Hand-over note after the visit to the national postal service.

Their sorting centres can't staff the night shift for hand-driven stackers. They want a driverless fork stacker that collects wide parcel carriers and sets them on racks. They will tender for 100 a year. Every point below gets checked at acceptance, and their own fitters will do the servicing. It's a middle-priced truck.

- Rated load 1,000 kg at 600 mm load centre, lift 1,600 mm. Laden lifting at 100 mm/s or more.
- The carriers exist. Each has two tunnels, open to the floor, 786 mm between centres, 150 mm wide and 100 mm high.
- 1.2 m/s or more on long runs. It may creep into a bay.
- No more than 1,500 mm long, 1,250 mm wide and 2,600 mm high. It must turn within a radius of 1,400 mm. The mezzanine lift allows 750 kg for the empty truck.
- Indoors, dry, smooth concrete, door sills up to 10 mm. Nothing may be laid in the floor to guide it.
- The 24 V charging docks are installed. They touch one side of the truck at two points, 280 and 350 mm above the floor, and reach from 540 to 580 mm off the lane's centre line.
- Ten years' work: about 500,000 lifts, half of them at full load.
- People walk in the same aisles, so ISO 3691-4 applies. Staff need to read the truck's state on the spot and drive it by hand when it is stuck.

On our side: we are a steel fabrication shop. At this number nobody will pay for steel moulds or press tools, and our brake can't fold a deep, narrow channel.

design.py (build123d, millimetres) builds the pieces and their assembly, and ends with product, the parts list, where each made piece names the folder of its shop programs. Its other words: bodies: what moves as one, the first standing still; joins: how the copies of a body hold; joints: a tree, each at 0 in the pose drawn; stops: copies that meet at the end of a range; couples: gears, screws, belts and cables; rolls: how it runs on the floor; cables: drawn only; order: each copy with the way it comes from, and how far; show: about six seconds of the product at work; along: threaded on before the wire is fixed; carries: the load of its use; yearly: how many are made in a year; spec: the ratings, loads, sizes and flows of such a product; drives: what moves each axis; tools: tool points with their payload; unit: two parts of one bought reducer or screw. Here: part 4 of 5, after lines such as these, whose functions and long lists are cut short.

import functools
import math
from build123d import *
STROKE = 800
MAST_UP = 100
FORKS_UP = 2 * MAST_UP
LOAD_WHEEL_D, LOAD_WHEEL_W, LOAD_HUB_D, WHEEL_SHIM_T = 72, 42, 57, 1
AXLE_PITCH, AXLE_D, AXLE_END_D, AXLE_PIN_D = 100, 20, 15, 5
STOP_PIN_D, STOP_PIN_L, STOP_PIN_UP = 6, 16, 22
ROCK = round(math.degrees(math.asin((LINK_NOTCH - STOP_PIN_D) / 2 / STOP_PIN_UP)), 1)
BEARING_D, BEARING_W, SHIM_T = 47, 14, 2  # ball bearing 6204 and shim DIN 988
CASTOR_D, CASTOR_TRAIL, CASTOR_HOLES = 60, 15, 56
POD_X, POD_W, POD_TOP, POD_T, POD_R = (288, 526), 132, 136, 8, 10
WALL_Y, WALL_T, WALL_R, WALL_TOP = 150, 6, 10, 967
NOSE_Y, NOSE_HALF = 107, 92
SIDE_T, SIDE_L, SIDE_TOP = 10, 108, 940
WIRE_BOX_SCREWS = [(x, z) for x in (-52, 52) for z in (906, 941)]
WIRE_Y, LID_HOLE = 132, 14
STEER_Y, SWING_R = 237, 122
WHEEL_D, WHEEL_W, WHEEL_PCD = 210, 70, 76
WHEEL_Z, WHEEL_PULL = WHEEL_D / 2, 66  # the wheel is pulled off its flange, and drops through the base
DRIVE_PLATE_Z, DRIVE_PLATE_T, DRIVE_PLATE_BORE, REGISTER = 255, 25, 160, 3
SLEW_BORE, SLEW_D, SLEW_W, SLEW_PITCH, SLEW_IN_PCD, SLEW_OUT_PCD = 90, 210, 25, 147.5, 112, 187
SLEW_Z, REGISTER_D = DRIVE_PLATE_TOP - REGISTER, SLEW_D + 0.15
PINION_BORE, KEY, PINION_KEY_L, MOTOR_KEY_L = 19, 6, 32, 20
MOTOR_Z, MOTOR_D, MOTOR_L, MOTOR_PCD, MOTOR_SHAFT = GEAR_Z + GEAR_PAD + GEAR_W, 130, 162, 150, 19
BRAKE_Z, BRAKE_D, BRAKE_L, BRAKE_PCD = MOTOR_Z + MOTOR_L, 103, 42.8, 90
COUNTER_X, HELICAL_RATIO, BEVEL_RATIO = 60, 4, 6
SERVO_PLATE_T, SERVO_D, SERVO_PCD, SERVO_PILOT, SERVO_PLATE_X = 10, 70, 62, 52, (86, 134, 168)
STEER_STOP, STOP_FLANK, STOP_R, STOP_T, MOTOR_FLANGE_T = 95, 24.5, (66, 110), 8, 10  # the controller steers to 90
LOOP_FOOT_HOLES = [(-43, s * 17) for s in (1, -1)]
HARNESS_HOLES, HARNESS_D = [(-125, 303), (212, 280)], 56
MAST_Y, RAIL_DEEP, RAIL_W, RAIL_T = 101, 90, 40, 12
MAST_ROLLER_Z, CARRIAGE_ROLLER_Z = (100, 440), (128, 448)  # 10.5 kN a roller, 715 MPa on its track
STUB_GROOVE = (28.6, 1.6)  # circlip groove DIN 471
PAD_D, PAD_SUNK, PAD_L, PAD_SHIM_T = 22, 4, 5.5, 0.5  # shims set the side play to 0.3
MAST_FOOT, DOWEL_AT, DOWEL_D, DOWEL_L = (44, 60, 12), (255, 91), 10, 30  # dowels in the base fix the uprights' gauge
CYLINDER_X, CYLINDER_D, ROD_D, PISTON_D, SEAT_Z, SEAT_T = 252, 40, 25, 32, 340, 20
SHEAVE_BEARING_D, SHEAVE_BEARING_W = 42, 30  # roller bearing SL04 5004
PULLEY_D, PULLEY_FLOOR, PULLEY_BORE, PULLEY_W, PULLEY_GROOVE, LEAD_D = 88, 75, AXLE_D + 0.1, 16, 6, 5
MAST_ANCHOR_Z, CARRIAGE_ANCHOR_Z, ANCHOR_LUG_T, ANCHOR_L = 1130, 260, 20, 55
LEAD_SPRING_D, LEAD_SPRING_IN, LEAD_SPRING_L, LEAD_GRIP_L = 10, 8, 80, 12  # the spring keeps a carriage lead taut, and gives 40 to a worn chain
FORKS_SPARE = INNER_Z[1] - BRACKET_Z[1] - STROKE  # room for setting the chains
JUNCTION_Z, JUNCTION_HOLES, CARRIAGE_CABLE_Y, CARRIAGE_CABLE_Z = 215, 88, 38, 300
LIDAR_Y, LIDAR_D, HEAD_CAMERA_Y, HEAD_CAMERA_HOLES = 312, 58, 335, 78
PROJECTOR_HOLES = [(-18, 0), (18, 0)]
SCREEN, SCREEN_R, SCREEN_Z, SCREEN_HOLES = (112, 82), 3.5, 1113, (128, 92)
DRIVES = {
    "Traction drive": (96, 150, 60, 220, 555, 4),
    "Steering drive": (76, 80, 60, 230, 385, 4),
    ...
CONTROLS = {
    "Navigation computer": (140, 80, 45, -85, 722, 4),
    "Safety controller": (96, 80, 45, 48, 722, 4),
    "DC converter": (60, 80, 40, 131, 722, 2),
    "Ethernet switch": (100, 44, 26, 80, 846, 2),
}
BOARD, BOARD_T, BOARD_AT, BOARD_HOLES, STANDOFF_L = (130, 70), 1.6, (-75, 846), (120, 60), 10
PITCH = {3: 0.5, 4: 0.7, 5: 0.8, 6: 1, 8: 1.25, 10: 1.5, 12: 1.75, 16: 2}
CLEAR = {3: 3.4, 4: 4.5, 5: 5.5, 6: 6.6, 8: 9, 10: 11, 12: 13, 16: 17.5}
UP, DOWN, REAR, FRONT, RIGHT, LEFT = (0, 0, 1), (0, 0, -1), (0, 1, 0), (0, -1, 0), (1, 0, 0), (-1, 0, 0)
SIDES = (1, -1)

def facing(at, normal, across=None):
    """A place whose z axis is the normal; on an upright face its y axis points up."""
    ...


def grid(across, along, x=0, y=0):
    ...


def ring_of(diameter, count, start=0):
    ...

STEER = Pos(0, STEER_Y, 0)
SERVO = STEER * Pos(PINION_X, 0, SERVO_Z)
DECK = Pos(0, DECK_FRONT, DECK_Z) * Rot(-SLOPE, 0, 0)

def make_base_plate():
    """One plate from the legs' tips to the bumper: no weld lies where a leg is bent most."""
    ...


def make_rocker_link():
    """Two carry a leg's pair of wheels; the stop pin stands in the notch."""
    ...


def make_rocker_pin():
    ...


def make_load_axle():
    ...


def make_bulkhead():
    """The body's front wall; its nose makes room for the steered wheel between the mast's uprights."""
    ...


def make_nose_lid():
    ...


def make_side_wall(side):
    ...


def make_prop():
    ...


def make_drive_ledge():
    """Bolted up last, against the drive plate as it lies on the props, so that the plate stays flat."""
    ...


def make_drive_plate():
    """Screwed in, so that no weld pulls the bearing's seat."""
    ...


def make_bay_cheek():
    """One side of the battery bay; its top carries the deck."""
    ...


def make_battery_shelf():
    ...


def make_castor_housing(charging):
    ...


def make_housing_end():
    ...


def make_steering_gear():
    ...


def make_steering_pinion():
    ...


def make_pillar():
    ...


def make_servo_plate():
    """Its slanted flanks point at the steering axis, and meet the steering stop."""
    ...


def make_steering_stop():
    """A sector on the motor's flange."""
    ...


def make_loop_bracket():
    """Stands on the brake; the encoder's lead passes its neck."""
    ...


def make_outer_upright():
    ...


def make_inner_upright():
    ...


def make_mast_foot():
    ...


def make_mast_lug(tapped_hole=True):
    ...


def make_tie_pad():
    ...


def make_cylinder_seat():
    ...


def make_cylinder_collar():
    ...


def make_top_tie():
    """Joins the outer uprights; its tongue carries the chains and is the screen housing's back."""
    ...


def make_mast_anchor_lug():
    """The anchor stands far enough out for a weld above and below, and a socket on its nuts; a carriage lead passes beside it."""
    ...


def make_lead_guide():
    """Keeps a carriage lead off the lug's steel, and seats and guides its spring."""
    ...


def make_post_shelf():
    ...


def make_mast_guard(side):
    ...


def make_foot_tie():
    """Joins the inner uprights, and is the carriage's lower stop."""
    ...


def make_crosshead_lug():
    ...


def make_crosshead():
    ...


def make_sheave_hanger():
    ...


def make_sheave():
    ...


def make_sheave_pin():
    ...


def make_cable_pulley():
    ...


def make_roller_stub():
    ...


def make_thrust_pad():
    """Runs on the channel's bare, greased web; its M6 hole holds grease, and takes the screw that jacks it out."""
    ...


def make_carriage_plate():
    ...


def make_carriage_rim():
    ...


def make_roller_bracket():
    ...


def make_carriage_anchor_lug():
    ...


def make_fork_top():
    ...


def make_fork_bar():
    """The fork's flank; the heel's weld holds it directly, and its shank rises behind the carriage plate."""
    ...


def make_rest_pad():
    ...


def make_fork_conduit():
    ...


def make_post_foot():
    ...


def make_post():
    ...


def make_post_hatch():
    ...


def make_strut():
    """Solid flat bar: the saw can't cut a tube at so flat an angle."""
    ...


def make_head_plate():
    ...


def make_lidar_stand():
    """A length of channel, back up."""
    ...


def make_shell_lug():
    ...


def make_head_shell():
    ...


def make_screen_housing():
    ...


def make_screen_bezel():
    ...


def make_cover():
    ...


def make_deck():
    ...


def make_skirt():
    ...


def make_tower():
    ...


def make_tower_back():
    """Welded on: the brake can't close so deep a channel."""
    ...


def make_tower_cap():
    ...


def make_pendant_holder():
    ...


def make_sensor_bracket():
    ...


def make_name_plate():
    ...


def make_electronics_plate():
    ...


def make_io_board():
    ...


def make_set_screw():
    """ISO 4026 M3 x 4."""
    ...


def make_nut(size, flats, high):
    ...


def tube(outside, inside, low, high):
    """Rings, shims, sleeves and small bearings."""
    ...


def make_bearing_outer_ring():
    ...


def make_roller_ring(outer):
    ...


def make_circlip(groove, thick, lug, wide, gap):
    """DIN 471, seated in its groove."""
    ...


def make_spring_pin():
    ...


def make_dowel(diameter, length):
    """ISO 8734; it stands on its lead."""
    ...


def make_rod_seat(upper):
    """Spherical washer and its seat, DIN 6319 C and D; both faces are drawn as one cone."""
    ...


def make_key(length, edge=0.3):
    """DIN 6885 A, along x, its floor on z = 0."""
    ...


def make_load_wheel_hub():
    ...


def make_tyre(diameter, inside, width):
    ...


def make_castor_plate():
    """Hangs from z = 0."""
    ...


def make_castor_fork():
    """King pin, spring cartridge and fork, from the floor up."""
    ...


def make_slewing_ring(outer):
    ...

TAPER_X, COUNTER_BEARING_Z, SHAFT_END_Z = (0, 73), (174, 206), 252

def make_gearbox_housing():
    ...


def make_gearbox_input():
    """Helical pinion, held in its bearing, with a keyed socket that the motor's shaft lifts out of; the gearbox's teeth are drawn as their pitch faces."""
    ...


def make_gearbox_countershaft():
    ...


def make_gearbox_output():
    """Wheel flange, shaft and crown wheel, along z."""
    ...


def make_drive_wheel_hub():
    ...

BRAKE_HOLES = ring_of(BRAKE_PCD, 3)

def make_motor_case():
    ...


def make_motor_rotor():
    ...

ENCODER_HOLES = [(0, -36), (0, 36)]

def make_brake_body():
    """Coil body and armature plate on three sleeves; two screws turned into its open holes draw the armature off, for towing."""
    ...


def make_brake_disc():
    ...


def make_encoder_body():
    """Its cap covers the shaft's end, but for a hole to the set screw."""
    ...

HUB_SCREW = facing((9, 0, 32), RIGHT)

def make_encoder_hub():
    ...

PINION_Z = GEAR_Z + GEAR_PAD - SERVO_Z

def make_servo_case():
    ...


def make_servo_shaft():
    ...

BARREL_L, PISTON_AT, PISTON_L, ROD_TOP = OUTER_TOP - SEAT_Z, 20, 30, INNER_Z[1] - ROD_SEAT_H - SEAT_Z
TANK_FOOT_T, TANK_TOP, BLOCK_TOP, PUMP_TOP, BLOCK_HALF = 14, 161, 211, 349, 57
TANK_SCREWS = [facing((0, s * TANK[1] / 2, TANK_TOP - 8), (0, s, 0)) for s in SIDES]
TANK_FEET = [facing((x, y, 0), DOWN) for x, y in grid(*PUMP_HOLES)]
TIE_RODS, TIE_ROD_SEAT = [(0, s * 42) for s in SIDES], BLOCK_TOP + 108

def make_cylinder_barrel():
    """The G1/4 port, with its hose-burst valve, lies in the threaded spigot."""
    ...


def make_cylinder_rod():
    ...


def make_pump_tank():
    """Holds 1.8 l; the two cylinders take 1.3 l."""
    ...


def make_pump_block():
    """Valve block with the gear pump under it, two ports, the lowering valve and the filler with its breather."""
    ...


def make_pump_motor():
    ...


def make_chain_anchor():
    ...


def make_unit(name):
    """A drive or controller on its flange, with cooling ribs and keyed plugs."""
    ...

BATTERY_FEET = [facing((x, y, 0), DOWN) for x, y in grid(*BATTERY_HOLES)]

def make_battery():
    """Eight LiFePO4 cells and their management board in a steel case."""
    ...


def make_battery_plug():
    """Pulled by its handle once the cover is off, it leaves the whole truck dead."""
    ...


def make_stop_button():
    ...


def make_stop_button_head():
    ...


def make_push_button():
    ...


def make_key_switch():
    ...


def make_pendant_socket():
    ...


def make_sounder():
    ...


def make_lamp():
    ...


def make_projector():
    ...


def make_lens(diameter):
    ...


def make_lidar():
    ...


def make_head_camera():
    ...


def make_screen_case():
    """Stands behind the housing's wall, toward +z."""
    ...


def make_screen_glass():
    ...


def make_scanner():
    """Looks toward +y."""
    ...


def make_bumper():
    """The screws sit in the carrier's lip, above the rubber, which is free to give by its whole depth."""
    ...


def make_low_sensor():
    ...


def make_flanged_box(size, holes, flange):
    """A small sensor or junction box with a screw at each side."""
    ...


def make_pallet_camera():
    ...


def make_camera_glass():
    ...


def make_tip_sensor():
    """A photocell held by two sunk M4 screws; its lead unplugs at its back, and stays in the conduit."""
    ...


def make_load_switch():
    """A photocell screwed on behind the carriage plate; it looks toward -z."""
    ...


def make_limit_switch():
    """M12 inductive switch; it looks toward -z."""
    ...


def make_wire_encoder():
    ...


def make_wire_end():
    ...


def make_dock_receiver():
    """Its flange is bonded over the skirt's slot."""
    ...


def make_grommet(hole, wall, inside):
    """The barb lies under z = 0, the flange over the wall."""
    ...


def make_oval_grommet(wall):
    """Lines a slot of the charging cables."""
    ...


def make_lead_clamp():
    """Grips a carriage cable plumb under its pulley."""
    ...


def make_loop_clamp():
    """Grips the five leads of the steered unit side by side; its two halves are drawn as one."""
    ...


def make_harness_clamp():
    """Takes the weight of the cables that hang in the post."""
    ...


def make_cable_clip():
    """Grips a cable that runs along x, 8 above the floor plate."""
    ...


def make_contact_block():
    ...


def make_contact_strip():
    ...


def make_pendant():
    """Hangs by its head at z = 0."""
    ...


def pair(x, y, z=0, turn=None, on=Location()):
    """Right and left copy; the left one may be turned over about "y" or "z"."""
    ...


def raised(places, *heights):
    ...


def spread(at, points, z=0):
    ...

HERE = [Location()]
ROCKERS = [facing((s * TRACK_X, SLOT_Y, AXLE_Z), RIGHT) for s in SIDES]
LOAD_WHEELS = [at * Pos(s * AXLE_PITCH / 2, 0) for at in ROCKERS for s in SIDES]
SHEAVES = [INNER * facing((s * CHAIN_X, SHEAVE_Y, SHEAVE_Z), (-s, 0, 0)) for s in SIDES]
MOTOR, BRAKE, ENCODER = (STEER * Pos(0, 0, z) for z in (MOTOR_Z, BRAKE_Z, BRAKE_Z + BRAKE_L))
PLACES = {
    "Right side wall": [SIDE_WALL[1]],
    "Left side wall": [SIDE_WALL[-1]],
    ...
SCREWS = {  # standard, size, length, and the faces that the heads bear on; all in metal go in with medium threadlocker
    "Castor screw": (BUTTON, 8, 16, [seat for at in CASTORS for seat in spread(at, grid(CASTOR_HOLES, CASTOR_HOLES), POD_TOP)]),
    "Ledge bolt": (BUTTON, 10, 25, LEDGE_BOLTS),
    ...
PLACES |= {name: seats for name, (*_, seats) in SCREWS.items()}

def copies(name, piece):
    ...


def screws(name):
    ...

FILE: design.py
if __name__ == "__main__":
    assembly = Compound(children=[
        Location() * make_base_plate(),  # Base plate-1
        Location() * make_bulkhead(),  # Bulkhead-1
        *copies("Prop", make_prop()),  # Prop
        Location() * make_drive_plate(),  # Drive plate-1
        *copies("Drive ledge", make_drive_ledge()),  # Drive ledge
        *screws("Ledge bolt"),  # Ledge bolt
        *screws("Drive plate screw"),  # Drive plate screw
        *copies("Right side wall", make_side_wall(1)),  # Right side wall
        *copies("Left side wall", make_side_wall(-1)),  # Left side wall
        *copies("Bay cheek", make_bay_cheek()),  # Bay cheek
        Location() * make_nose_lid(),  # Nose lid-1
        *copies("Right castor housing", make_castor_housing(True)),  # Right castor housing
        *copies("Left castor housing", make_castor_housing(False)),  # Left castor housing
        *copies("Housing end", make_housing_end()),  # Housing end
        *copies("Load wheel hub", make_load_wheel_hub()),  # Load wheel hub
        *copies("Load wheel tyre", make_tyre(LOAD_WHEEL_D, LOAD_HUB_D, LOAD_WHEEL_W)),  # Load wheel tyre

        *copies("Bearing inner ring", tube(28.6, AXLE_D, 0, BEARING_W)),  # Bearing inner ring
        *copies("Bearing outer ring", make_bearing_outer_ring()),  # Bearing outer ring
        *copies("Bearing spacer", tube(26, AXLE_D + 0.2, BEARING_W - LOAD_WHEEL_W / 2, LOAD_WHEEL_W / 2 - BEARING_W)),  # Bearing spacer
        *copies("Wheel shim", tube(28, AXLE_D, 0, WHEEL_SHIM_T)),  # Wheel shim
        *copies("Load axle", make_load_axle()),  # Load axle
        *copies("Rocker link", make_rocker_link()),  # Rocker link
        *copies("Rocker pin", make_rocker_pin()),  # Rocker pin
        *copies("Stop pin", make_dowel(STOP_PIN_D, STOP_PIN_L)),  # Stop pin
        *copies("Axle pin", make_spring_pin()),  # Axle pin
        *copies("Castor plate", make_castor_plate()),  # Castor plate
        *copies("Castor fork", make_castor_fork()),  # Castor fork
        *copies("Castor wheel", make_tyre(CASTOR_D, 12.05, 36)),  # Castor wheel
        *screws("Castor screw"),  # Castor screw
        *copies("Slewing outer ring", make_slewing_ring(True)),  # Slewing outer ring
        *copies("Slewing inner ring", make_slewing_ring(False)),  # Slewing inner ring
        *screws("Slewing screw"),  # Slewing screw
        *copies("Gearbox housing", make_gearbox_housing()),  # Gearbox housing
        *copies("Gearbox input bearing", tube(55, 30.04, SLEW_Z - 13, SLEW_Z)),  # Gearbox input bearing
        *copies("Gearbox countershaft", make_gearbox_countershaft()),  # Gearbox countershaft
        *copies("Gearbox counter bearing", tube(35, 17.04, 0, 10)),  # Gearbox counter bearing
        *copies("Gearbox taper bearing", tube(62, 30.04, 0, 17.25)),  # Gearbox taper bearing
        *copies("Gearbox output", make_gearbox_output()),  # Gearbox output
        *copies("Gearbox seal", tube(62, 34.4, -8, -1)),  # Gearbox seal
        *copies("Steering gear", make_steering_gear()),  # Steering gear
        *screws("Gear screw"),  # Gear screw
        *copies("Drive wheel hub", make_drive_wheel_hub()),  # Drive wheel hub
        *copies("Drive wheel tyre", make_tyre(WHEEL_D, 170, WHEEL_W)),  # Drive wheel tyre
        *screws("Wheel screw"),  # Wheel screw
        *copies("Traction motor case", make_motor_case()),  # Traction motor case
        *copies("Traction motor stator", tube(116, 74, 30, 131)),  # Traction motor stator
        *copies("Traction motor rotor", make_motor_rotor()),  # Traction motor rotor
        *copies("Traction motor bearing", tube(BEARING_D, 20.04, 0, BEARING_W)),  # Traction motor bearing
        *copies("Motor key", make_key(MOTOR_KEY_L)),  # Motor key
        *copies("Gearbox input", make_gearbox_input()),  # Gearbox input
        *copies("Brake body", make_brake_body()),  # Brake body
        *copies("Brake disc", make_brake_disc()),  # Brake disc
        *screws("Brake screw"),  # Brake screw
        *copies("Wheel encoder body", make_encoder_body()),  # Wheel encoder body
        *copies("Wheel encoder hub", make_encoder_hub()),  # Wheel encoder hub
        *screws("Encoder screw"),  # Encoder screw
        *copies("Hub set screw", make_set_screw()),  # Hub set screw
        *screws("Motor screw"),  # Motor screw
        *copies("Steering stop", make_steering_stop()),  # Steering stop
        *screws("Stop screw"),  # Stop screw
        *copies("Loop bracket", make_loop_bracket()),  # Loop bracket
        *screws("Loop bracket screw"),  # Loop bracket screw
        *copies("Loop clamp", make_loop_clamp()),  # Loop clamp
        *screws("Loop clamp screw"),  # Loop clamp screw
        *copies("Steering servo case", make_servo_case()),  # Steering servo case
        *copies("Steering servo shaft", make_servo_shaft()),  # Steering servo shaft
        *copies("Servo plate", make_servo_plate()),  # Servo plate
        *screws("Servo screw"),  # Servo screw
        *copies("Pinion key", make_key(PINION_KEY_L)),  # Pinion key
        *copies("Steering pinion", make_steering_pinion()),  # Steering pinion
        *copies("Pinion washer", tube(26, CLEAR[5], 0, 2)),  # Pinion washer
        *screws("Pinion screw"),  # Pinion screw
        *copies("Pillar", make_pillar()),  # Pillar
        *screws("Pillar screw"),  # Pillar screw
        Location() * make_top_tie(),  # Top tie-1
        *copies("Tie pad", make_tie_pad()),  # Tie pad
        *copies("Outer upright", make_outer_upright()),  # Outer upright
        *copies("Mast anchor lug", make_mast_anchor_lug()),  # Mast anchor lug
        Location() * make_post_shelf(),  # Post shelf-1
        *copies("Shell lug", make_shell_lug()),  # Shell lug
        *copies("Mast lug", make_mast_lug()),  # Mast lug
        *copies("Mast foot", make_mast_foot()),  # Mast foot
        *copies("Mast dowel", make_dowel(DOWEL_D, DOWEL_L)),  # Mast dowel
        *copies("Cylinder seat", make_cylinder_seat()),  # Cylinder seat
        *copies("Cylinder collar", make_cylinder_collar()),  # Cylinder collar
        *copies("Anchor nut", make_nut(12, 18, 10.8)),  # Anchor nut
        *copies("Chain anchor", make_chain_anchor()),  # Chain anchor
        *screws("Mast bolt"),  # Mast bolt
        *copies("Cylinder barrel", make_cylinder_barrel()),  # Cylinder barrel
        *copies("Cylinder rod", make_cylinder_rod()),  # Cylinder rod
        *copies("Cylinder nut", make_nut(20, 30, 10)),  # Cylinder nut
        *copies("Rod seat", make_rod_seat(False)),  # Rod seat
        *copies("Rod washer", make_rod_seat(True)),  # Rod washer
        Location() * make_mast_guard(1),  # Right mast guard-1
        Location() * make_mast_guard(-1),  # Left mast guard-1
        *screws("Guard screw"),  # Guard screw
        *copies("Grommet", make_grommet(LID_HOLE, WALL_T, LEAD_D + 0.5)),  # Grommet
        *copies("Lead guide", make_lead_guide()),  # Lead guide
        *copies("Lead spring", tube(LEAD_SPRING_D, LEAD_SPRING_IN, 0, LEAD_SPRING_L)),  # Lead spring
        *copies("Lead grip", tube(14, LEAD_D - 0.2, 0, LEAD_GRIP_L)),  # Lead grip
        *copies("Harness clamp", make_harness_clamp()),  # Harness clamp
        *screws("Tie screw"),  # Tie screw
        Location() * make_wire_encoder(),  # Wire encoder-1
        *screws("Nose screw"),  # Nose screw
        *copies("Limit switch", make_limit_switch()),  # Limit switch
        *copies("Name plate", make_name_plate()),  # Name plate
        *copies("Foot tie", make_foot_tie()),  # Foot tie
        *copies("Inner upright", make_inner_upright()),  # Inner upright
        *copies("Crosshead lug", make_crosshead_lug()),  # Crosshead lug
        *copies("Roller stub", make_roller_stub()),  # Roller stub
        *copies("Roller inner ring", make_roller_ring(False)),  # Roller inner ring
        *copies("Roller outer ring", make_roller_ring(True)),  # Roller outer ring
        *copies("Roller circlip", make_circlip(STUB_GROOVE[0], 1.5, 5, 3.5, 4.2)),  # Roller circlip
        *copies("Pad shim", tube(21, 15, 0, PAD_SHIM_T)),  # Pad shim
        *copies("Thrust pad", make_thrust_pad()),  # Thrust pad
        *copies("Carriage plate", make_carriage_plate()),  # Carriage plate
        *copies("Carriage rim", make_carriage_rim()),  # Carriage rim
        *copies("Fork bar", make_fork_bar()),  # Fork bar
        *copies("Fork top", make_fork_top()),  # Fork top
        *copies("Rest pad", make_rest_pad()),  # Rest pad
        *copies("Fork conduit", make_fork_conduit()),  # Fork conduit
        *copies("Roller bracket", make_roller_bracket()),  # Roller bracket
        *copies("Carriage anchor lug", make_carriage_anchor_lug()),  # Carriage anchor lug
        *copies("Pallet camera", make_pallet_camera()),  # Pallet camera
        *copies("Pallet camera glass", make_camera_glass()),  # Pallet camera glass
        *copies("Junction box", make_flanged_box((70, 50, 36), JUNCTION_HOLES, 3)),  # Junction box
        *copies("Lead clamp", make_lead_clamp()),  # Lead clamp
        *screws("Carriage screw"),  # Carriage screw
        *copies("Load switch", make_load_switch()),  # Load switch
        *screws("Load switch screw"),  # Load switch screw
        *copies("Fork tip sensor", make_tip_sensor()),  # Fork tip sensor
        *screws("Tip sensor screw"),  # Tip sensor screw
        *copies("Crosshead", make_crosshead()),  # Crosshead
        *copies("Sheave hanger", make_sheave_hanger()),  # Sheave hanger
        *copies("Sheave", make_sheave()),  # Sheave
        *copies("Sheave bearing inner ring", tube(30.5, AXLE_D, -SHEAVE_BEARING_W / 2, SHEAVE_BEARING_W / 2)),  # Sheave bearing inner ring
        *copies("Sheave bearing outer ring", tube(SHEAVE_BEARING_D, 30.55, 0.5 - SHEAVE_BEARING_W / 2, SHEAVE_BEARING_W / 2 - 0.5)),  # Sheave bearing outer ring
        *copies("Shim", tube(28, AXLE_D, 0, SHIM_T)),  # Shim
        *copies("Sheave pin", make_sheave_pin()),  # Sheave pin
        *copies("Cable pulley", make_cable_pulley()),  # Cable pulley
        *copies("Pin circlip", make_circlip(19, 1.2, 4, 2.6, 3.6)),  # Pin circlip
        *copies("Wire end", make_wire_end()),  # Wire end
        *screws("Crosshead screw"),  # Crosshead screw
        Location() * make_sensor_bracket(),  # Sensor bracket-1
        *screws("Bracket screw"),  # Bracket screw
        *copies("Low sensor", make_low_sensor()),  # Low sensor
        *copies("Low sensor lens", make_lens(55)),  # Low sensor lens
        *screws("Low sensor screw"),  # Low sensor screw
        *copies("Harness grommet", make_grommet(HARNESS_D, DRIVE_PLATE_T, HARNESS_D - 4)),  # Harness grommet
        *copies("Wall grommet", make_oval_grommet(SIDE_T)),  # Wall grommet
        *copies("Housing grommet", make_oval_grommet(POD_T)),  # Housing grommet
        Location() * make_battery_shelf(),  # Battery shelf-1
        *screws("Shelf screw"),  # Shelf screw
        *copies("Traction drive", make_unit("Traction drive")),  # Traction drive
        *copies("Steering drive", make_unit("Steering drive")),  # Steering drive
        *copies("Pump controller", make_unit("Pump controller")),  # Pump controller
        *copies("Main contactor", make_unit("Main contactor")),  # Main contactor
        *copies("Main fuse", make_unit("Main fuse")),  # Main fuse
        *copies("Steering fuse", make_unit("Steering fuse")),  # Steering fuse
        *screws("Drive screw"),  # Drive screw
        *copies("Power pack valves", make_pump_block()),  # Power pack valves
        *copies("Power pack tank", make_pump_tank()),  # Power pack tank
        *screws("Tank screw"),  # Tank screw
        *copies("Power pack motor", make_pump_motor()),  # Power pack motor
        *screws("Pump motor screw"),  # Pump motor screw
        *screws("Pump screw"),  # Pump screw
        *copies("Battery", make_battery()),  # Battery
        *copies("Battery plug", make_battery_plug()),  # Battery plug
        *screws("Battery screw"),  # Battery screw
        Location() * make_electronics_plate(),  # Electronics plate-1
        *copies("Standoff", tube(4.2, 3, 0, STANDOFF_L)),  # Standoff
        *copies("Navigation computer", make_unit("Navigation computer")),  # Navigation computer
        *copies("Safety controller", make_unit("Safety controller")),  # Safety controller
        *copies("DC converter", make_unit("DC converter")),  # DC converter
        *copies("Ethernet switch", make_unit("Ethernet switch")),  # Ethernet switch
        *screws("Unit screw"),  # Unit screw
        *copies("IO board", make_io_board()),  # IO board
        *screws("Board screw"),  # Board screw
        *screws("Plate screw"),  # Plate screw
        Location() * make_post_foot(),  # Post foot-1
        *copies("Post", make_post()),  # Post
        *copies("Strut", make_strut()),  # Strut
        Location() * make_head_plate(),  # Head plate-1
        *copies("Lidar stand", make_lidar_stand()),  # Lidar stand
        *copies("Post hatch", make_post_hatch()),  # Post hatch
        *screws("Hatch screw"),  # Hatch screw
        *copies("Obstacle camera", make_head_camera()),  # Obstacle camera
        *screws("Camera screw"),  # Camera screw
        *screws("Post screw"),  # Post screw
        Location() * make_head_shell(),  # Head shell-1
        *copies("Lidar", make_lidar()),  # Lidar
        *screws("Lidar screw"),  # Lidar screw
        *copies("Signal lamp", make_lamp()),  # Signal lamp
        *copies("Panel nut", make_nut(22, 27, 4)),  # Panel nut
        *copies("Line projector", make_projector()),  # Line projector
        *copies("Line projector lens", make_lens(28)),  # Line projector lens
        *screws("Projector screw"),  # Projector screw
        *screws("Head screw"),  # Head screw
        Location() * make_tower(),  # Tower-1
        Location() * make_tower_back(),  # Tower back-1
        Location() * make_tower_cap(),  # Tower cap-1
        *screws("Tower screw"),  # Tower screw
        *copies("Charging block", make_contact_block()),  # Charging block
        *copies("Charging contact", make_contact_strip()),  # Charging contact
        *copies("Contact nut", make_nut(8, 13, 6.8)),  # Contact nut
        *screws("Contact screw"),  # Contact screw
        *copies("Scanner", make_scanner()),  # Scanner
        *screws("Scanner screw"),  # Scanner screw
        *copies("Cable clip", make_cable_clip()),  # Cable clip
        *screws("Clip screw"),  # Clip screw
        Location() * make_bumper(),  # Bumper-1
        *screws("Bumper screw"),  # Bumper screw
        Location() * make_skirt(),  # Skirt-1
        *screws("Skirt screw"),  # Skirt screw
        *copies("Dock receiver", make_dock_receiver()),  # Dock receiver
        *copies("Pendant holder", make_pendant_holder()),  # Pendant holder
        *screws("Holder screw"),  # Holder screw
        *copies("Pendant", make_pendant()),  # Pendant
        *copies("Deck", make_deck()),  # Deck
        *copies("Emergency stop body", make_stop_button()),  # Emergency stop body
        *copies("Emergency stop head", make_stop_button_head()),  # Emergency stop head
        *screws("Deck screw"),  # Deck screw
        Location() * make_screen_housing(),  # Screen housing-1
        *copies("Screen case", make_screen_case()),  # Screen case
        *copies("Screen glass", make_screen_glass()),  # Screen glass
        *copies("Screen bezel", make_screen_bezel()),  # Screen bezel
        *screws("Screen screw"),  # Screen screw
        *copies("Push button", make_push_button()),  # Push button
        *copies("Key switch", make_key_switch()),  # Key switch
        *copies("Pendant socket", make_pendant_socket()),  # Pendant socket
        *copies("Sounder", make_sounder()),  # Sounder
        *screws("Housing screw"),  # Housing screw
        Location() * make_cover(),  # Cover-1
        *screws("Cover screw"),  # Cover screw
    ])


# ---------------------------------------------------------------- the product


def named(name, *numbers):
    """Names of the copies with these numbers, or of all."""
    return [f"{name}-{k}" for k in numbers or range(1, len(PLACES.get(name, HERE)) + 1)]


def every(*names):
    return [copy for name in names for copy in named(name)]


def point(at):
    return [round(v, 3) for v in at.position]


def normal(at):
    return [round(v, 5) + 0.0 for v in at.z_axis.direction]


def made(name, material, finish):
    return {name: {"folder": name.lower().replace(" ", "_"), "material": material, "finish": finish}}


def bought(what, **parts):
    """One unit as sold; each part with its material, finish, grams and any further words."""
    return {name.replace("_", " "): {"bought": what, "material": material, "finish": finish, "grams": grams, **(more[0] if more else {})} for name, (material, finish, grams, *more) in parts.items()}


def threads(size, places, length, male=False, pitch=None):
    """Threads that run against each place's z axis."""
    return {"threads": [{"male": male, "d": size, "pitch": pitch or PITCH[size], "from": point(at), "to": point(at * Pos(0, 0, -length))} for at in places]}


S235, S355, DC01 = "mild steel S235", "structural steel S355", "steel DC01"
BLACK, TEAL, PLASTIC, ZINC, STEEL, GREY = "#22262a paint", "#48c6c4 plastic", "#1b1d20 plastic", "zinc steel", "bright steel", "#8b9096 paint"
BARREL_THREAD = threads(22, HERE, 14, True, 1.5)

PIECES = {}
for piece in ("Base plate", "Bulkhead", "Right side wall", "Left side wall", "Drive plate", "Outer upright", "Inner upright", "Mast foot", "Mast lug", "Tie pad", "Cylinder seat", "Cylinder collar", "Top tie", "Mast anchor lug", "Foot tie", "Crosshead lug", "Crosshead", "Sheave hanger", "Carriage plate", "Roller bracket", "Carriage anchor lug", "Fork top", "Fork bar", "Rest pad"):
    PIECES |= made(piece, S355, BLACK)
for piece in ("Nose lid", "Prop", "Drive ledge", "Bay cheek", "Battery shelf", "Right castor housing", "Left castor housing", "Housing end", "Post shelf", "Carriage rim", "Fork conduit", "Post foot", "Post", "Strut", "Head plate", "Lidar stand", "Shell lug", "Skirt", "Tower", "Tower back", "Tower cap", "Pendant holder", "Sensor bracket"):
    PIECES |= made(piece, S235, BLACK)
for piece in ("Right mast guard", "Left mast guard", "Post hatch"):
    PIECES |= made(piece, DC01, BLACK)
for piece in (
    made("Load axle", "steel C45", ZINC), made("Rocker link", S355, ZINC), made("Rocker pin", "steel C45", ZINC),
    made("Sheave", "steel C45", "blackened steel"), made("Sheave pin", "alloy steel 42CrMo4", ZINC),
    made("Roller stub", S355, STEEL), made("Thrust pad", "phosphor bronze", "bronze"), made("Cable pulley", "acetal (POM)", "black plastic"), made("Lead guide", "acetal (POM)", "black plastic"),
    made("Steering gear", "alloy steel 42CrMo4", "blackened steel"), made("Steering pinion", "case-hardening steel 16MnCr5", "blackened steel"),
    made("Pillar", "free-cutting steel 11SMnPb30", ZINC), made("Servo plate", S235, ZINC), made("Steering stop", S235, ZINC), made("Loop bracket", S235, ZINC),
    made("Cover", "ABS", TEAL), made("Deck", "ABS", PLASTIC), made("Head shell", "ABS", PLASTIC), made("Screen housing", "ABS", PLASTIC), made("Screen bezel", DC01, "#4a4f55 paint"),
    made("Name plate", "aluminium 5052-H32", "aluminium"), made("Electronics plate", "aluminium 5052-H32", "aluminium"), made("IO board", "FR4", "green"),
    {name: {"bought": f"{standard} M{size}x{length}", "finish": ZINC} for name, (standard, size, length, _) in SCREWS.items()},
    {"Bearing inner ring": {"bought": "BEARING 6204"}, "Bearing outer ring": {"bought": "BEARING 6204"}, "Anchor nut": {"bought": "ISO4032 M12"},
     "Contact nut": {"bought": "ISO4032 M8"}, "Hub set screw": {"bought": "ISO4026 M3x4"},
     "Cylinder nut": {"bought": "ISO4035 M20x1.5"}, "Standoff": {"bought": f"STANDOFF M3x{STANDOFF_L}"}},
    bought("shim ring DIN 988 20 x 28 x 2", Shim=("spring steel", STEEL, 4.7)),
    bought("shim ring DIN 988 20 x 28 x 1", Wheel_shim=("spring steel", STEEL, 2.4)),
    bought("shim ring DIN 988 15 x 21 x 0.5", Pad_shim=("spring steel", STEEL, 0.7)),
    bought("spacer sleeve 20.2 x 26 x 14", Bearing_spacer=("steel", STEEL, 23)),
    bought("hardened dowel pin 6 m6 x 16, steel, ISO 8734", Stop_pin=("hardened steel, 60 HRC", "ground steel", 3.55)),
    bought("hardened dowel pin 10 m6 x 30, steel, ISO 8734", Mast_dowel=("hardened steel, 60 HRC", "ground steel", 18.5)),
    bought("spherical washer with its seat, DIN 6319 C 10.5 and D 12", Rod_seat=("case-hardened steel", "blackened steel", 6), Rod_washer=("case-hardened steel", "blackened steel", 6)),
    bought("slotted spring pin ISO 8752 5 x 40, heavy duty, 17.54 kN", Axle_pin=("spring steel", "oiled spring steel", 3.7)),
    bought("shaft circlip DIN 471 30 x 1.5, groove 28.6 x 1.6", Roller_circlip=("spring steel", "blackened spring steel", 3.158)),
    bought("shaft circlip DIN 471 20 x 1.2, groove 19 x 1.3", Pin_circlip=("spring steel", "blackened spring steel", 1.308)),
    bought("parallel key DIN6885 A 6 x 6 x 20, steel C45", Motor_key=("steel C45", STEEL, 5.29)),
    bought("parallel key DIN6885 A 6 x 6 x 32, steel C45", Pinion_key=("steel C45", STEEL, 8.68)),
    bought("shaft end washer 5.5 x 26 x 2", Pinion_washer=("steel", ZINC, 8)),
    bought("panel nut M22 x 1.5, 27 across flats", Panel_nut=("brass", "nickel", 8, threads(22, [Pos(0, 0, 4)], 4, pitch=1.5))),
    bought("polyurethane load wheel 72 x 42 for two bearings 6204, 350 kg", Load_wheel_hub=("steel", STEEL, 315), Load_wheel_tyre=("polyurethane", "#7a1f2b plastic", 78)),
    bought("sprung swivel castor 60 x 36 polyurethane, top plate 76 x 76, 200 kg", Castor_plate=("steel", ZINC, 550, threads(8, spread(Location(), grid(CASTOR_HOLES, CASTOR_HOLES)), 10)), Castor_fork=("steel", ZINC, 800), Castor_wheel=("polyurethane on steel", "#7a1f2b plastic", 380)),
    bought("sealed mast roller bearing 30 x 65.6 x 24, full complement, static 45 kN", Roller_inner_ring=("bearing steel", STEEL, 130), Roller_outer_ring=("bearing steel", STEEL, 320)),
    bought("sealed roller bearing SL04 5004 PP, 20 x 42 x 30, static 53 kN", Sheave_bearing_inner_ring=("bearing steel", "ground steel", 80), Sheave_bearing_outer_ring=("bearing steel", "ground steel", 120)),
    bought("sealed crossed roller slewing bearing 90 x 210 x 25, plain holes, static 76.8 kN", Slewing_outer_ring=("bearing steel", "ground steel", 3041), Slewing_inner_ring=("bearing steel", "ground steel", 1830)),
    bought(
        "helical and bevel wheel gearbox 24:1, 320 N m, oil filled",
        Gearbox_housing=("cast iron", "#3a4046 paint", 10500, threads(8, spread(Location(), ring_of(SLEW_IN_PCD, 12), SLEW_Z), 17)),
        Gearbox_input=("16MnCr5", STEEL, 220), Gearbox_countershaft=("16MnCr5", STEEL, 1150),
        Gearbox_output=("16MnCr5", STEEL, 1800, threads(10, spread(Location(), ring_of(WHEEL_PCD, 5), -9), 11)),
        Gearbox_taper_bearing=("bearing steel", "ground steel", 230), Gearbox_counter_bearing=("bearing steel", "ground steel", 40),
        Gearbox_input_bearing=("bearing steel", "ground steel", 115), Gearbox_seal=("rubber NBR", "black rubber", 20),
    ),
    bought("antistatic polyurethane drive wheel 210 x 70 on cast iron, 900 kg", Drive_wheel_hub=("cast iron", GREY, 3600), Drive_wheel_tyre=("polyurethane", "#7a1f2b plastic", 1000)),
    bought(
        "brushless traction motor 24 V 1.5 kW, 3000 rpm, 4.8 N m, with a steel end shield for its brake",
        Traction_motor_case=("aluminium and steel", PLASTIC, 2600, threads(5, spread(Location(), BRAKE_HOLES, MOTOR_L), 14)),
        Traction_motor_stator=("copper and electrical steel", "copper", 4300), Traction_motor_bearing=("bearing steel", "ground steel", 105),
        Traction_motor_rotor=("steel", STEEL, 3400),
    ),
    bought(
        "spring-applied brake 8 N m, 24 V 25 W, bore 19, 103 x 42.8, with hand release screws",
        Brake_body=("steel", ZINC, 1356, {"threads": threads(3, spread(Location(), ENCODER_HOLES, BRAKE_L), 8)["threads"] + threads(4, spread(Location(), LOOP_FOOT_HOLES, BRAKE_L), 8)["threads"]}),
        Brake_disc=("steel hub, disc with linings", "black linings", 144),
    ),
    bought("blind hollow shaft safety encoder 58 mm, sine and cosine, 1024 lines, 5 V, PL d", Wheel_encoder_body=("aluminium", PLASTIC, 180), Wheel_encoder_hub=("stainless steel", STEEL, 45, threads(3, [HUB_SCREW], 4))),
    bought(
        "steering servo motor 24 V 400 W with planetary gearbox 45:1 and two-channel absolute encoder, 35 N m",
        Steering_servo_case=("aluminium and steel", PLASTIC, 3000, threads(5, [facing((x, y, 0), DOWN) for x, y in ring_of(SERVO_PCD, 4, 45)], 12)),
        Steering_servo_shaft=("steel", STEEL, 200, threads(5, [facing((0, 0, PINION_Z + 0.5), DOWN)], 13)),
    ),
    bought(
        "single-acting hydraulic cylinder 32/25 x 800, 180 bar, with hose-burst valve",
        Cylinder_barrel=("steel", BLACK, 3900, threads(20, HERE, SEAT_T + 16, True, 1.5)),
        Cylinder_rod=("steel", "chrome", 3650, threads(10, [Pos(0, 0, ROD_TOP)], 20)),
    ),
    bought(
        "hydraulic power pack 24 V 2.2 kW, 6 l/min, tank 1.8 l, relief 180 bar, check, proportional lowering and slack-chain valves",
        Power_pack_tank=("steel", GREY, 2900, threads(8, TANK_FEET, 11)), Power_pack_motor=("steel", BLACK, 7200),
        Power_pack_valves=("aluminium and steel", "aluminium", 3500, {"threads": threads(5, raised(TANK_SCREWS, -2), 12)["threads"] + threads(6, spread(Location(), TIE_RODS, BLOCK_TOP), 16)["threads"]}),
    ),
    bought("leaf chain anchor M12 for BL444, 10.9", Chain_anchor=("steel", ZINC, 140, threads(12, [Pos(0, 0, 22)], ANCHOR_LUG_T + 44, True))),
    bought(
        "LiFePO4 battery 25.6 V 100 Ah with protection board, thermistors, a switched and fused charge port, and a 175 A isolating plug",
        Battery=("steel", "#2b4a78 paint", 24000, threads(6, BATTERY_FEET, 13)), Battery_plug=("PA6 and copper", "#b0281e plastic", 180),
    ),
    bought("brushless traction drive 24 V, 200 A peak, CAN, safe torque off, logic supply with precharge", Traction_drive=("aluminium", "aluminium", 1500)),
    bought("steering servo drive 24 V, 60 A peak, CAN, safe torque off, logic supply with precharge", Steering_drive=("aluminium", "aluminium", 450)),
    bought("pump motor controller 24 V 200 A, CAN, safe torque off, logic supply with precharge", Pump_controller=("aluminium", "aluminium", 1100)),
    bought("DC contactor 200 A, coil 24 V 8 W", Main_contactor=("plastic", PLASTIC, 480)),
    bought("fuse 160 A in a covered holder, with a fused 10 A tap", Main_fuse=("plastic", "#b0281e plastic", 150)),
    bought("fuse 50 A in a covered holder", Steering_fuse=("plastic", "#b0281e plastic", 50)),
    bought("fanless navigation computer 24 V 30 W with Wi-Fi and CAN", Navigation_computer=("aluminium", GREY, 900)),
    bought("two-channel safety controller 24 V 5 W, with speed monitor and tested 2 A outputs, clamped by varistors", Safety_controller=("plastic", "#e2b90f plastic", 320)),
    bought("DC converter 24 V to 24 V, 8 A", DC_converter=("aluminium", "aluminium", 280)),
    bought("Ethernet switch, 4 ports with passive PoE, 24 V 4 W", Ethernet_switch=("steel", "#2b4a78 paint", 240)),
    bought("navigation lidar 24 V 7 W, 360 degrees", Lidar=("aluminium", PLASTIC, 270)),
    bought("3D obstacle camera 24 V 4 W", Obstacle_camera=("aluminium", PLASTIC, 160, threads(5, pair(HEAD_CAMERA_HOLES / 2, 0), 12))),
    bought("red and green signal lamp 24 V 2 W, 22 mm", Signal_lamp=("PC", "#ffa51e plastic", 45, BARREL_THREAD)),
    bought("LED line projector 24 V 6 W, red", Line_projector=("aluminium", PLASTIC, 210, threads(4, [facing((x, y, 0), DOWN) for x, y in PROJECTOR_HOLES], 10)), Line_projector_lens=("PC", "#ff3020 plastic", 3)),
    bought("touch screen 5.7 inch, 24 V 5 W", Screen_case=("plastic", PLASTIC, 380, threads(4, [facing((x, y, 0), DOWN) for x, y in grid(*SCREEN_HOLES)], 10)), Screen_glass=("glass", "#b4cdf0 plastic", 55)),
    bought("push button 22 mm, stainless, 24 V", Push_button=("stainless steel", "stainless steel", 35, BARREL_THREAD)),
    bought("key switch 22 mm, 24 V 10 A", Key_switch=("stainless steel", "stainless steel", 50, BARREL_THREAD)),
    bought("circular connector 22 mm, 8 poles, with plug", Pendant_socket=("brass", "nickel", 55, BARREL_THREAD)),
    bought("voice sounder 22 mm, 24 V 1 W", Sounder=("plastic", PLASTIC, 25, BARREL_THREAD)),
    bought("emergency stop button 22 mm, 32 mm head, twist release, 2 NC", Emergency_stop_body=("PA6", "chrome", 42, BARREL_THREAD), Emergency_stop_head=("PA6", "#b0281e plastic", 9)),
    bought("safety laser scanner 24 V 4 W, 270 degrees", Scanner=("aluminium", PLASTIC, 450)),
    bought("safety edge 36 x 20 on an aluminium carrier, bent to shape", Bumper=("aluminium and EPDM", "#1b1d20 rubber", 1500)),
    bought("pallet distance sensor 24 V 3 W", Low_sensor=("aluminium", "#d0d3d6 paint", 380), Low_sensor_lens=("glass", "#55595e plastic", 15)),
    bought("3D pallet camera 24 V 6 W", Pallet_camera=("aluminium", PLASTIC, 400), Pallet_camera_glass=("glass", "#c8ccd0 plastic", 5)),
    bought("sensor junction box, 4 ports", Junction_box=("plastic", PLASTIC, 150)),
    bought("load detection photocell 24 V", Load_switch=("aluminium", GREY, 40)),
    bought("flat fork tip photocell 24 V with a plug socket", Fork_tip_sensor=("aluminium", PLASTIC, 25)),
    bought("inductive limit switch M12, 24 V, range 6", Limit_switch=("brass", "nickel", 20, threads(12, HERE, WALL_T + 1, True, 1))),
    bought("draw-wire encoder 1250 mm, 24 V, CAN", Wire_encoder=("aluminium", GREY, 520, threads(6, [facing((x, NOSE_Y + WALL_T, z), FRONT) for x, z in WIRE_BOX_SCREWS], 13))),
    bought("draw-wire end fitting M5", Wire_end=("stainless steel", "stainless steel", 6, threads(5, HERE, 9, True))),
    bought("infrared docking receiver 24 V with a self-adhesive flange", Dock_receiver=("PC", "#b9bdc2 plastic", 12)),
    bought("charging contact plate, 2 poles, 100 A", Charging_block=("epoxy laminate", "#5f9c78 plastic", 160), Charging_contact=("copper", "copper", 45, threads(8, [Pos(0, 0, -6)], 16, True))),
    bought("rubber grommet 14 x 6, for a 5 mm cable", Grommet=("rubber EPDM", "black rubber", 2)),
    bought("open rubber grommet for a 56 mm hole", Harness_grommet=("rubber EPDM", "black rubber", 14)),
    bought("oval rubber grommet 50 x 24 for a 10 mm wall", Wall_grommet=("rubber EPDM", "black rubber", 5)),
    bought("oval rubber grommet 50 x 24 for an 8 mm wall", Housing_grommet=("rubber EPDM", "black rubber", 4)),
    bought("stand-off cable clamp for a 5 mm cable", Lead_clamp=("PA6", PLASTIC, 9)),
    bought("compression spring 1 x 10, 30 coils, free length 110, 0.47 N/mm", Lead_spring=("spring steel", ZINC, 5.5)),
    bought("clamp collar for a 5 mm cable", Lead_grip=("PA6", PLASTIC, 2)),
    bought("cable clamp for five leads", Loop_clamp=("PA6", PLASTIC, 14)),
    bought("stand-off clamp for three cables, M8", Harness_clamp=("PA6", PLASTIC, 25, threads(8, [facing((0, 0, 0), DOWN)], 15))),
    bought("screw-on cable clamp for a 5 mm cable", Cable_clip=("PA6", PLASTIC, 2)),
    bought("hand pendant 24 V with enabling switch", Pendant=("PA6", "#e09a28 plastic", 280)),
):
    PIECES |= piece

LOWER, UPPER = (1, 2, 3, 4), (5, 6, 7, 8)  # rollers of the inner mast, and of the carriage
ROLLER_SEATS = ("Roller stub", "Roller inner ring", "Roller circlip", "Pad shim", "Thrust pad")
BODIES = {
    "chassis": [],
    "steering": every("Slewing inner ring", "Gearbox housing", "Gearbox input bearing", "Gearbox counter bearing", "Gearbox taper bearing", "Gearbox seal", "Steering gear", "Gear screw", "Traction motor case", "Traction motor stator", "Traction motor bearing", "Motor screw", "Steering stop", "Stop screw", "Brake body", "Brake screw", "Wheel encoder body", "Encoder screw", "Loop bracket", "Loop bracket screw")
    + named("Loop clamp", 1) + named("Loop clamp screw", 1, 2),
    "drive wheel": every("Gearbox output", "Drive wheel hub", "Drive wheel tyre", "Wheel screw"),
    "countershaft": every("Gearbox countershaft"),
    "traction rotor": every("Traction motor rotor", "Gearbox input", "Motor key", "Brake disc", "Wheel encoder hub", "Hub set screw"),
    "pinion": every("Steering servo shaft", "Steering pinion", "Pinion key", "Pinion washer", "Pinion screw"),
    "inner mast": every("Inner upright", "Foot tie", "Crosshead lug", "Crosshead", "Crosshead screw", "Sheave hanger", "Sheave pin", "Sheave bearing inner ring", "Shim", "Pin circlip", "Cylinder rod", "Rod seat", "Rod washer", "Wire end")
    + [copy for name in ROLLER_SEATS for copy in named(name, *LOWER)],
    "carriage": every("Carriage plate", "Carriage rim", "Roller bracket", "Carriage anchor lug", "Fork top", "Fork bar", "Rest pad", "Fork conduit", "Lead clamp", "Fork tip sensor", "Tip sensor screw", "Load switch", "Load switch screw", "Pallet camera", "Pallet camera glass", "Junction box", "Carriage screw")
    + [copy for name in ROLLER_SEATS for copy in named(name, *UPPER)] + named("Chain anchor", 3, 4) + named("Anchor nut", *UPPER),
}
JOINTS = [
    {"name": "steering", "type": "hinge", "on": "chassis", "moves": "steering", "at": [0, STEER_Y, SLEW_Z + SLEW_W / 2], "axis": UP, "range": [-STEER_STOP, STEER_STOP]},
    {"name": "traction", "type": "hinge", "on": "steering", "moves": "drive wheel", "at": [0, STEER_Y, WHEEL_Z], "axis": RIGHT},
    {"name": "lift", "type": "slide", "on": "chassis", "moves": "inner mast", "at": [0, MAST_Y, SEAT_Z], "axis": UP, "range": [-MAST_UP, STROKE - MAST_UP]},
    {"name": "forks", "type": "slide", "on": "inner mast", "moves": "carriage", "at": [0, MAST_Y, FORKS_UP + CARRIAGE_ROLLER_Z[0]], "axis": UP, "range": [-MAST_UP, STROKE + FORKS_SPARE - MAST_UP]},
]


def hinge(name, on, at, parts=None, **more):
    """A wheel, shaft or rocker that turns about the place's z axis; without a range, all round."""
    if parts:
        BODIES[name] = parts
    JOINTS.append({"name": name, "type": "hinge", "on": on, "moves": name, "at": point(at), "axis": normal(at), **more})


hinge("countershaft", "steering", STEER * Pos(COUNTER_X, 0, COUNTER_BEARING_Z[0]))
hinge("traction rotor", "steering", MOTOR)
hinge("pinion", "chassis", SERVO)
for k, at in enumerate(ROCKERS, 1):
    two, four = (2 * k - 1, 2 * k), range(4 * k - 3, 4 * k + 1)
    parts = [copy for name in ("Rocker link", "Load axle", "Bearing spacer") for copy in named(name, *two)] + named("Bearing inner ring", *four) + named("Wheel shim", *four)
    hinge(f"rocker {k}", "chassis", at, parts, range=[-ROCK, ROCK], holds_by="load")  # on a flat floor it stays level
for k, at in enumerate(LOAD_WHEELS, 1):
    hinge(f"load wheel {k}", f"rocker {(k + 1) // 2}", at, [f"Load wheel hub-{k}", f"Load wheel tyre-{k}", *named("Bearing outer ring", 2 * k - 1, 2 * k)])
for k, at in enumerate(PLACES["Roller outer ring"], 1):
    hinge(f"roller {k}", "inner mast" if k in LOWER else "carriage", at, named("Roller outer ring", k))

for k in (1, 2):
    hinge(f"castor swivel {k}", "chassis", PLACES["Castor plate"][k - 1], named("Castor fork", k))  # it also gives on its spring
    hinge(f"castor wheel {k}", f"castor swivel {k}", PLACES["Castor wheel"][k - 1], named("Castor wheel", k))
    hinge(f"sheave {k}", "inner mast", SHEAVES[k - 1], [f"Sheave-{k}", f"Sheave bearing outer ring-{k}"])
    hinge(f"cable pulley {k}", "inner mast", PLACES["Cable pulley"][k - 1], named("Cable pulley", k))


def join(kind, firsts, seconds):
    """Pairs the copies in turn; the shorter list repeats."""
    firsts, seconds = (named(c) if isinstance(c, str) else c for c in (firsts, seconds))
    return [[firsts[k % len(firsts)], seconds[k % len(seconds)], kind] for k in range(max(len(firsts), len(seconds)))]


def twice(name):
    return [copy for copy in named(name) for _ in SIDES]


SIDE_WALLS, PODS = every("Right side wall", "Left side wall"), every("Right castor housing", "Left castor housing")
WELDS = [  # MIG fillets; those under the castor housings stop short of the legs, the forks' top seams are filled and dressed, the heels' bevels are filled under a fillet of 10, and the toes at heels and sheave hangers are ground smooth
    ("Bulkhead", "Base plate"), ("Prop", "Base plate"),
    (SIDE_WALLS, "Bulkhead"), (SIDE_WALLS, "Base plate"), ("Bay cheek", "Bulkhead"),
    ("Nose lid", "Bulkhead"), (PODS, "Base plate"), ("Housing end", PODS),
    ("Mast foot", "Outer upright"), ("Mast lug", "Outer upright"), ("Tie pad", "Outer upright"), ("Cylinder seat", "Outer upright"), ("Cylinder collar", "Outer upright"),
    ("Top tie", "Tie pad"), ("Mast anchor lug", "Top tie"), ("Post shelf", "Top tie"),
    ("Foot tie", "Inner upright"), ("Crosshead lug", "Inner upright"), ("Roller stub", twice("Inner upright") + twice("Roller bracket")), ("Sheave hanger", "Crosshead"),
    ("Carriage rim", "Carriage plate"), ("Roller bracket", "Carriage plate"), ("Carriage anchor lug", "Carriage plate"), ("Carriage anchor lug", "Roller bracket"),
    ("Fork bar", "Carriage plate"), ("Fork top", "Fork bar"), ("Fork top", "Carriage plate"), ("Rest pad", "Fork top"), ("Fork conduit", "Fork top"),
    ("Post", "Post foot"), ("Strut", "Post"), ("Strut", "Post foot"), ("Head plate", "Post"), ("Lidar stand", "Head plate"), ("Tower back", "Tower"), ("Tower cap", "Tower"), ("Tower cap", "Tower back"),
    ("Shell lug", 4 * named("Head plate") + 4 * named("Top tie")),
]
JOINS = [
    *[j for firsts, seconds in WELDS for j in join("weld", firsts, seconds)],
    *join("press", "Bearing outer ring", twice("Load wheel hub")),
    *join("press", "Sheave bearing outer ring", "Sheave"),
    *join("press", twice("Load axle"), named("Rocker link", 1, 2, 1, 2, 3, 4, 3, 4)),
    *join("press", "Axle pin", "Base plate"),
    *join("press", "Stop pin", "Base plate"),
    *join("press", "Mast dowel", "Base plate"),
    *join("press", "Lead guide", "Mast anchor lug"),
    *join("press", "Lead spring", "Lead guide"),
    *join("press", "Thrust pad", "Roller stub"),
    *join("press", "Standoff", "Electronics plate"),  # self-clinching: the plate flows into its groove
    *join("snap", "Roller circlip", "Roller stub"),
    *join("snap", "Pin circlip", "Sheave pin"),
    *join("press", "Sheave pin", named("Sheave hanger", 1, 2)),
    *join("glue", "Name plate", "Bulkhead"),
    *join("glue", "Dock receiver", "Skirt"),
    *join("rests", "Pendant", "Pendant holder"),
]


def put(parts, way=None, travel=0):
    parts = [parts] if isinstance(parts, str) else parts
    listed = [copy for p in parts for copy in ([p] if p[0] == "@" or p[-1].isdigit() else named(p))]
    return {"put": listed, "from": list(way), "travel": travel} if way else {"put": listed}


def axial(names, travel, numbers=(), sign=1):
    """Steps that bring copies in along their own z axis, those that point the same way together."""
    names = [names] if isinstance(names, str) else names
    ways = {}
    for k in numbers or range(1, len(PLACES[names[0]]) + 1):
        ways.setdefault(tuple(sign * v + 0.0 for v in normal(PLACES[names[0]][k - 1])), []).append(k)
    return [put([copy for name in names for copy in named(name, *ks)], way, travel) for way, ks in ways.items()]


def screw(*names):
    return [step for name in names for step in axial(name, SCREWS[name][2] + 5)]


def screw_from_behind(name, travel):
    """Upright screws that come in through the body's open back."""
    return {"put": named(name), "path": [[travel * v for v in normal(PLACES[name][0])], [0, 260, 0]]}


def sideways(name, travel, sign=1):
    """Right copies from the right, left ones from the left."""
    return [put(named(name)[k::2], (sign * s, 0, 0), travel) for k, s in enumerate(SIDES)]


def group(name, *steps):
    return {"group": name, "steps": list(steps)}


def rollers(numbers):
    return [*axial(["Roller inner ring", "Roller outer ring"], 25, numbers), *axial("Roller circlip", 10, numbers), *axial("Pad shim", 10, numbers), *axial("Thrust pad", 10, numbers)]


def bearing(k, way):
    return put([f"Bearing inner ring-{k}", f"Bearing outer ring-{k}"], way, 20)


def barrels(names, first):
    """Panel parts from outside, then their nuts from inside."""
    names = [names] if isinstance(names, str) else names
    count = len(PLACES[names[0]])
    units = [put([f"{name}-{k}" for name in names], normal(at), 50) for k, at in enumerate(PLACES[names[0]], 1)]
    return units + axial("Panel nut", 45 if first == 1 else 30, range(first, first + count), -1)


def load_wheel(k):
    return [
        group(f"load wheel {k}", put([f"Load wheel hub-{k}", f"Load wheel tyre-{k}"]), bearing(2 * k - 1, LEFT), put(f"Bearing spacer-{k}", RIGHT, 40), bearing(2 * k, RIGHT)),
        put(f"Load axle-{k}", RIGHT, 20), put(f"Wheel shim-{2 * k - 1}", RIGHT, 60), put(f"@load wheel {k}", RIGHT, 60), put(f"Wheel shim-{2 * k}", RIGHT, 20),
    ]


def rocker(k):
    return [group(f"rocker {k}", put(f"Rocker link-{2 * k - 1}"), *load_wheel(2 * k - 1), *load_wheel(2 * k), put(f"Rocker link-{2 * k}", RIGHT, 20)), put(f"@rocker {k}", DOWN, 80)]


def sheave(k):
    inward, outward = (-SIDES[k - 1], 0, 0), (SIDES[k - 1], 0, 0)
    return [
        group(f"sheave {k}", put(f"Sheave-{k}"), put([f"Sheave bearing inner ring-{k}", f"Sheave bearing outer ring-{k}"], inward, 40), put(f"Shim-{3 * k - 2}", outward, 10), put(f"Shim-{3 * k - 1}", inward, 10)),
        put(f"@sheave {k}", DOWN, 80), put(f"Sheave pin-{k}", outward, 80),
        put(f"Shim-{3 * k}", inward, 30), put(f"Cable pulley-{k}", inward, 30), put(f"Pin circlip-{k}", inward, 10),
    ]


def anchors(*numbers):
    return [put(named("Anchor nut", *[2 * k - 1 for k in numbers]), UP, 20), put(named("Chain anchor", *numbers), UP, 60), put(named("Anchor nut", *[2 * k for k in numbers]), DOWN, 30)]


DECK_UP = normal(DECK)
ORDER = [
    # chassis weldment
    put("Base plate"), put("Bulkhead", UP, 50), put("Prop", UP, 50),
    put("Right side wall", RIGHT, 50), put("Left side wall", LEFT, 50), put("Bay cheek", REAR, 150), put("Nose lid", UP, 30),
    put(PODS, UP, 90), *sideways("Housing end", 30),
    # wheels
    *rocker(1), *rocker(2), *sideways("Rocker pin", 85), put("Axle pin", UP, 50), *sideways("Stop pin", 25),
    put(["Castor plate", "Castor fork", "Castor wheel"], DOWN, 130), *screw("Castor screw"),
    # drive and steering unit
    put("Drive ledge", UP, 100), *screw("Ledge bolt"), put("Drive plate", REAR, 260), screw_from_behind("Drive plate screw", 45),
    {"put": every("Slewing outer ring", "Slewing inner ring"), "path": [[0, 0, 30], [0, 260, 0]]}, screw_from_behind("Slewing screw", 45),
    put([name for name in PLACES if name.startswith("Gearbox")], DOWN, 290),
    {"put": named("Steering gear"), "path": [[0, 0, 30], [0, 260, 0]]}, screw_from_behind("Gear screw", 70),
    {"put": every("Drive wheel hub", "Drive wheel tyre"), "path": [[-WHEEL_PULL, 0, 0], [0, 0, -WHEEL_D - 20]]}, *screw("Wheel screw"),
    group(
        "traction motor", put([name for name in PLACES if name.startswith("Traction motor")]), put("Motor key", RIGHT, 15),
        put(["Brake body", "Brake disc"], UP, 80), *screw("Brake screw"), put(["Wheel encoder body", "Wheel encoder hub"], UP, 40), *screw("Encoder screw"), *axial("Hub set screw", 10),
    ),
    {"put": ["@traction motor"], "path": [[0, 0, 78], [0, 260, 0]]}, screw_from_behind("Motor screw", 270),  # it lifts out under the battery shelf
    {"put": named("Steering stop"), "path": [[-40, 0, 0], [0, 260, 0]]}, screw_from_behind("Stop screw", 270),
    put("Loop bracket", UP, 50), *screw("Loop bracket screw"), put("Loop clamp-1", LEFT, 20), *axial("Loop clamp screw", 25, (1, 2)),
    group("steering motor", put(["Steering servo case", "Steering servo shaft"]), *axial("Pinion key", 15), put("Servo plate", DOWN, 60), *screw("Servo screw"), put("Steering pinion", DOWN, 50), put("Pinion washer", DOWN, 10), *screw("Pinion screw")),
    put("Pillar", UP, 20), {"put": ["@steering motor"], "path": [[0, 0, 50], [0, 260, 0]]}, screw_from_behind("Pillar screw", 290),
    # mast
    group(
        "outer mast", put("Top tie"), put("Tie pad", FRONT, 30), put("Outer upright", FRONT, 30), put("Mast anchor lug", FRONT, 30), put("Post shelf", REAR, 30), put(named("Shell lug", 5, 6, 7, 8), REAR, 30),
        *sideways("Mast foot", 30), *sideways("Mast lug", 30), *sideways("Cylinder seat", 30), *sideways("Cylinder collar", 30), *anchors(1, 2),
        put("Lead guide", DOWN, 20), put("Lead spring", DOWN, 35), put("Lead grip", DOWN, 10),
    ),
    put("@outer mast", FRONT, 200), put("Mast dowel", UP, 35), *screw("Mast bolt"), put("Harness clamp", REAR, 30), *screw("Tie screw"),
    put(["Cylinder barrel", "Cylinder rod"], UP, 1000), put("Cylinder nut", DOWN, 25),
    put("Right mast guard", FRONT, 100), put("Left mast guard", FRONT, 100), put(named("Guard screw", 1, 2, 4, 5), FRONT, 100), *axial("Guard screw", 30, (3, 6)),
    put("Grommet", UP, 20), put("Wire encoder", REAR, 200), *screw("Nose screw"), *axial("Limit switch", 15), put("Name plate", FRONT, 20),
    group("inner mast", put("Foot tie"), *sideways("Inner upright", 40), *sideways("Crosshead lug", 30), *axial("Roller stub", 20, LOWER), *rollers(LOWER)),
    put("@inner mast", UP, 1150),
    group(
        "carriage", put("Carriage plate"), put("Carriage rim", REAR, 40), put("Fork bar", DOWN, 260), put("Fork top", FRONT, 40), put("Rest pad", DOWN, 50), put("Fork conduit", DOWN, 50), put("Roller bracket", REAR, 40),
        put("Carriage anchor lug", REAR, 130), *axial("Roller stub", 20, UPPER), *rollers(UPPER), *anchors(3, 4),
        put(["Pallet camera", "Pallet camera glass"], REAR, 40), put("Junction box", REAR, 40), put("Lead clamp", REAR, 40), *screw("Carriage screw"),
        put("Load switch", REAR, 50), *screw("Load switch screw"), put("Fork tip sensor", DOWN, 30), *screw("Tip sensor screw"),
    ),
    put("@carriage", UP, 1200),
    group("crosshead", put("Crosshead"), put("Sheave hanger", DOWN, 30), *sheave(1), *sheave(2), put("Wire end", DOWN, 20)),
    put(["Rod seat", "Rod washer"], UP, 20), put("@crosshead", UP, 120), *screw("Crosshead screw"),
    put("Sensor bracket", FRONT, 50), *screw("Bracket screw"), put(["Low sensor", "Low sensor lens"], FRONT, 50), *screw("Low sensor screw"),
    # hydraulics and electrics
    put("Harness grommet", UP, 35), *axial("Wall grommet", 20), put("Housing grommet", UP, 20),
    group("shelf", put("Battery shelf"), put("Loop clamp-2", DOWN, 20), *axial("Loop clamp screw", 25, (3, 4))), put("@shelf", REAR, 230), screw_from_behind("Shelf screw", 20),
    put(list(DRIVES), REAR, 230), put("Drive screw", REAR, 230),
    group("power pack", put("Power pack valves"), put("Power pack tank", DOWN, 150), *screw("Tank screw"), put("Power pack motor", UP, 20), put("Pump motor screw", UP, 160)),
    {"put": ["@power pack"], "path": [[0, 0, 4], [0, 220, 0]]}, screw_from_behind("Pump screw", 45),
    put(["Battery", "Battery plug"], REAR, 200), screw_from_behind("Battery screw", 20),
    group("electronics", put("Electronics plate"), put("Standoff", FRONT, 15), put(list(CONTROLS), REAR, 30), *screw("Unit screw"), put("IO board", REAR, 30), *screw("Board screw")),
    put("@electronics", REAR, 80), *screw("Plate screw"),
    # post and head
    group(
        "post", put("Post foot"), put("Post", UP, 30), *sideways("Strut", 30), put("Head plate", UP, 30), put("Lidar stand", UP, 30), put(named("Shell lug", 1, 2, 3, 4), UP, 30),
        put("Post hatch", FRONT, 20), *screw("Hatch screw"), put("Obstacle camera", DOWN, 30), *screw("Camera screw"), put("Lidar", UP, 30), *screw("Lidar screw"),
    ),
    put("@post", REAR, 100), *screw("Post screw"),
    group("head", put("Head shell"), *barrels("Signal lamp", 12), *axial(["Line projector", "Line projector lens"], 30), *screw("Projector screw")),
    put("@head", UP, 120), *screw("Head screw"),
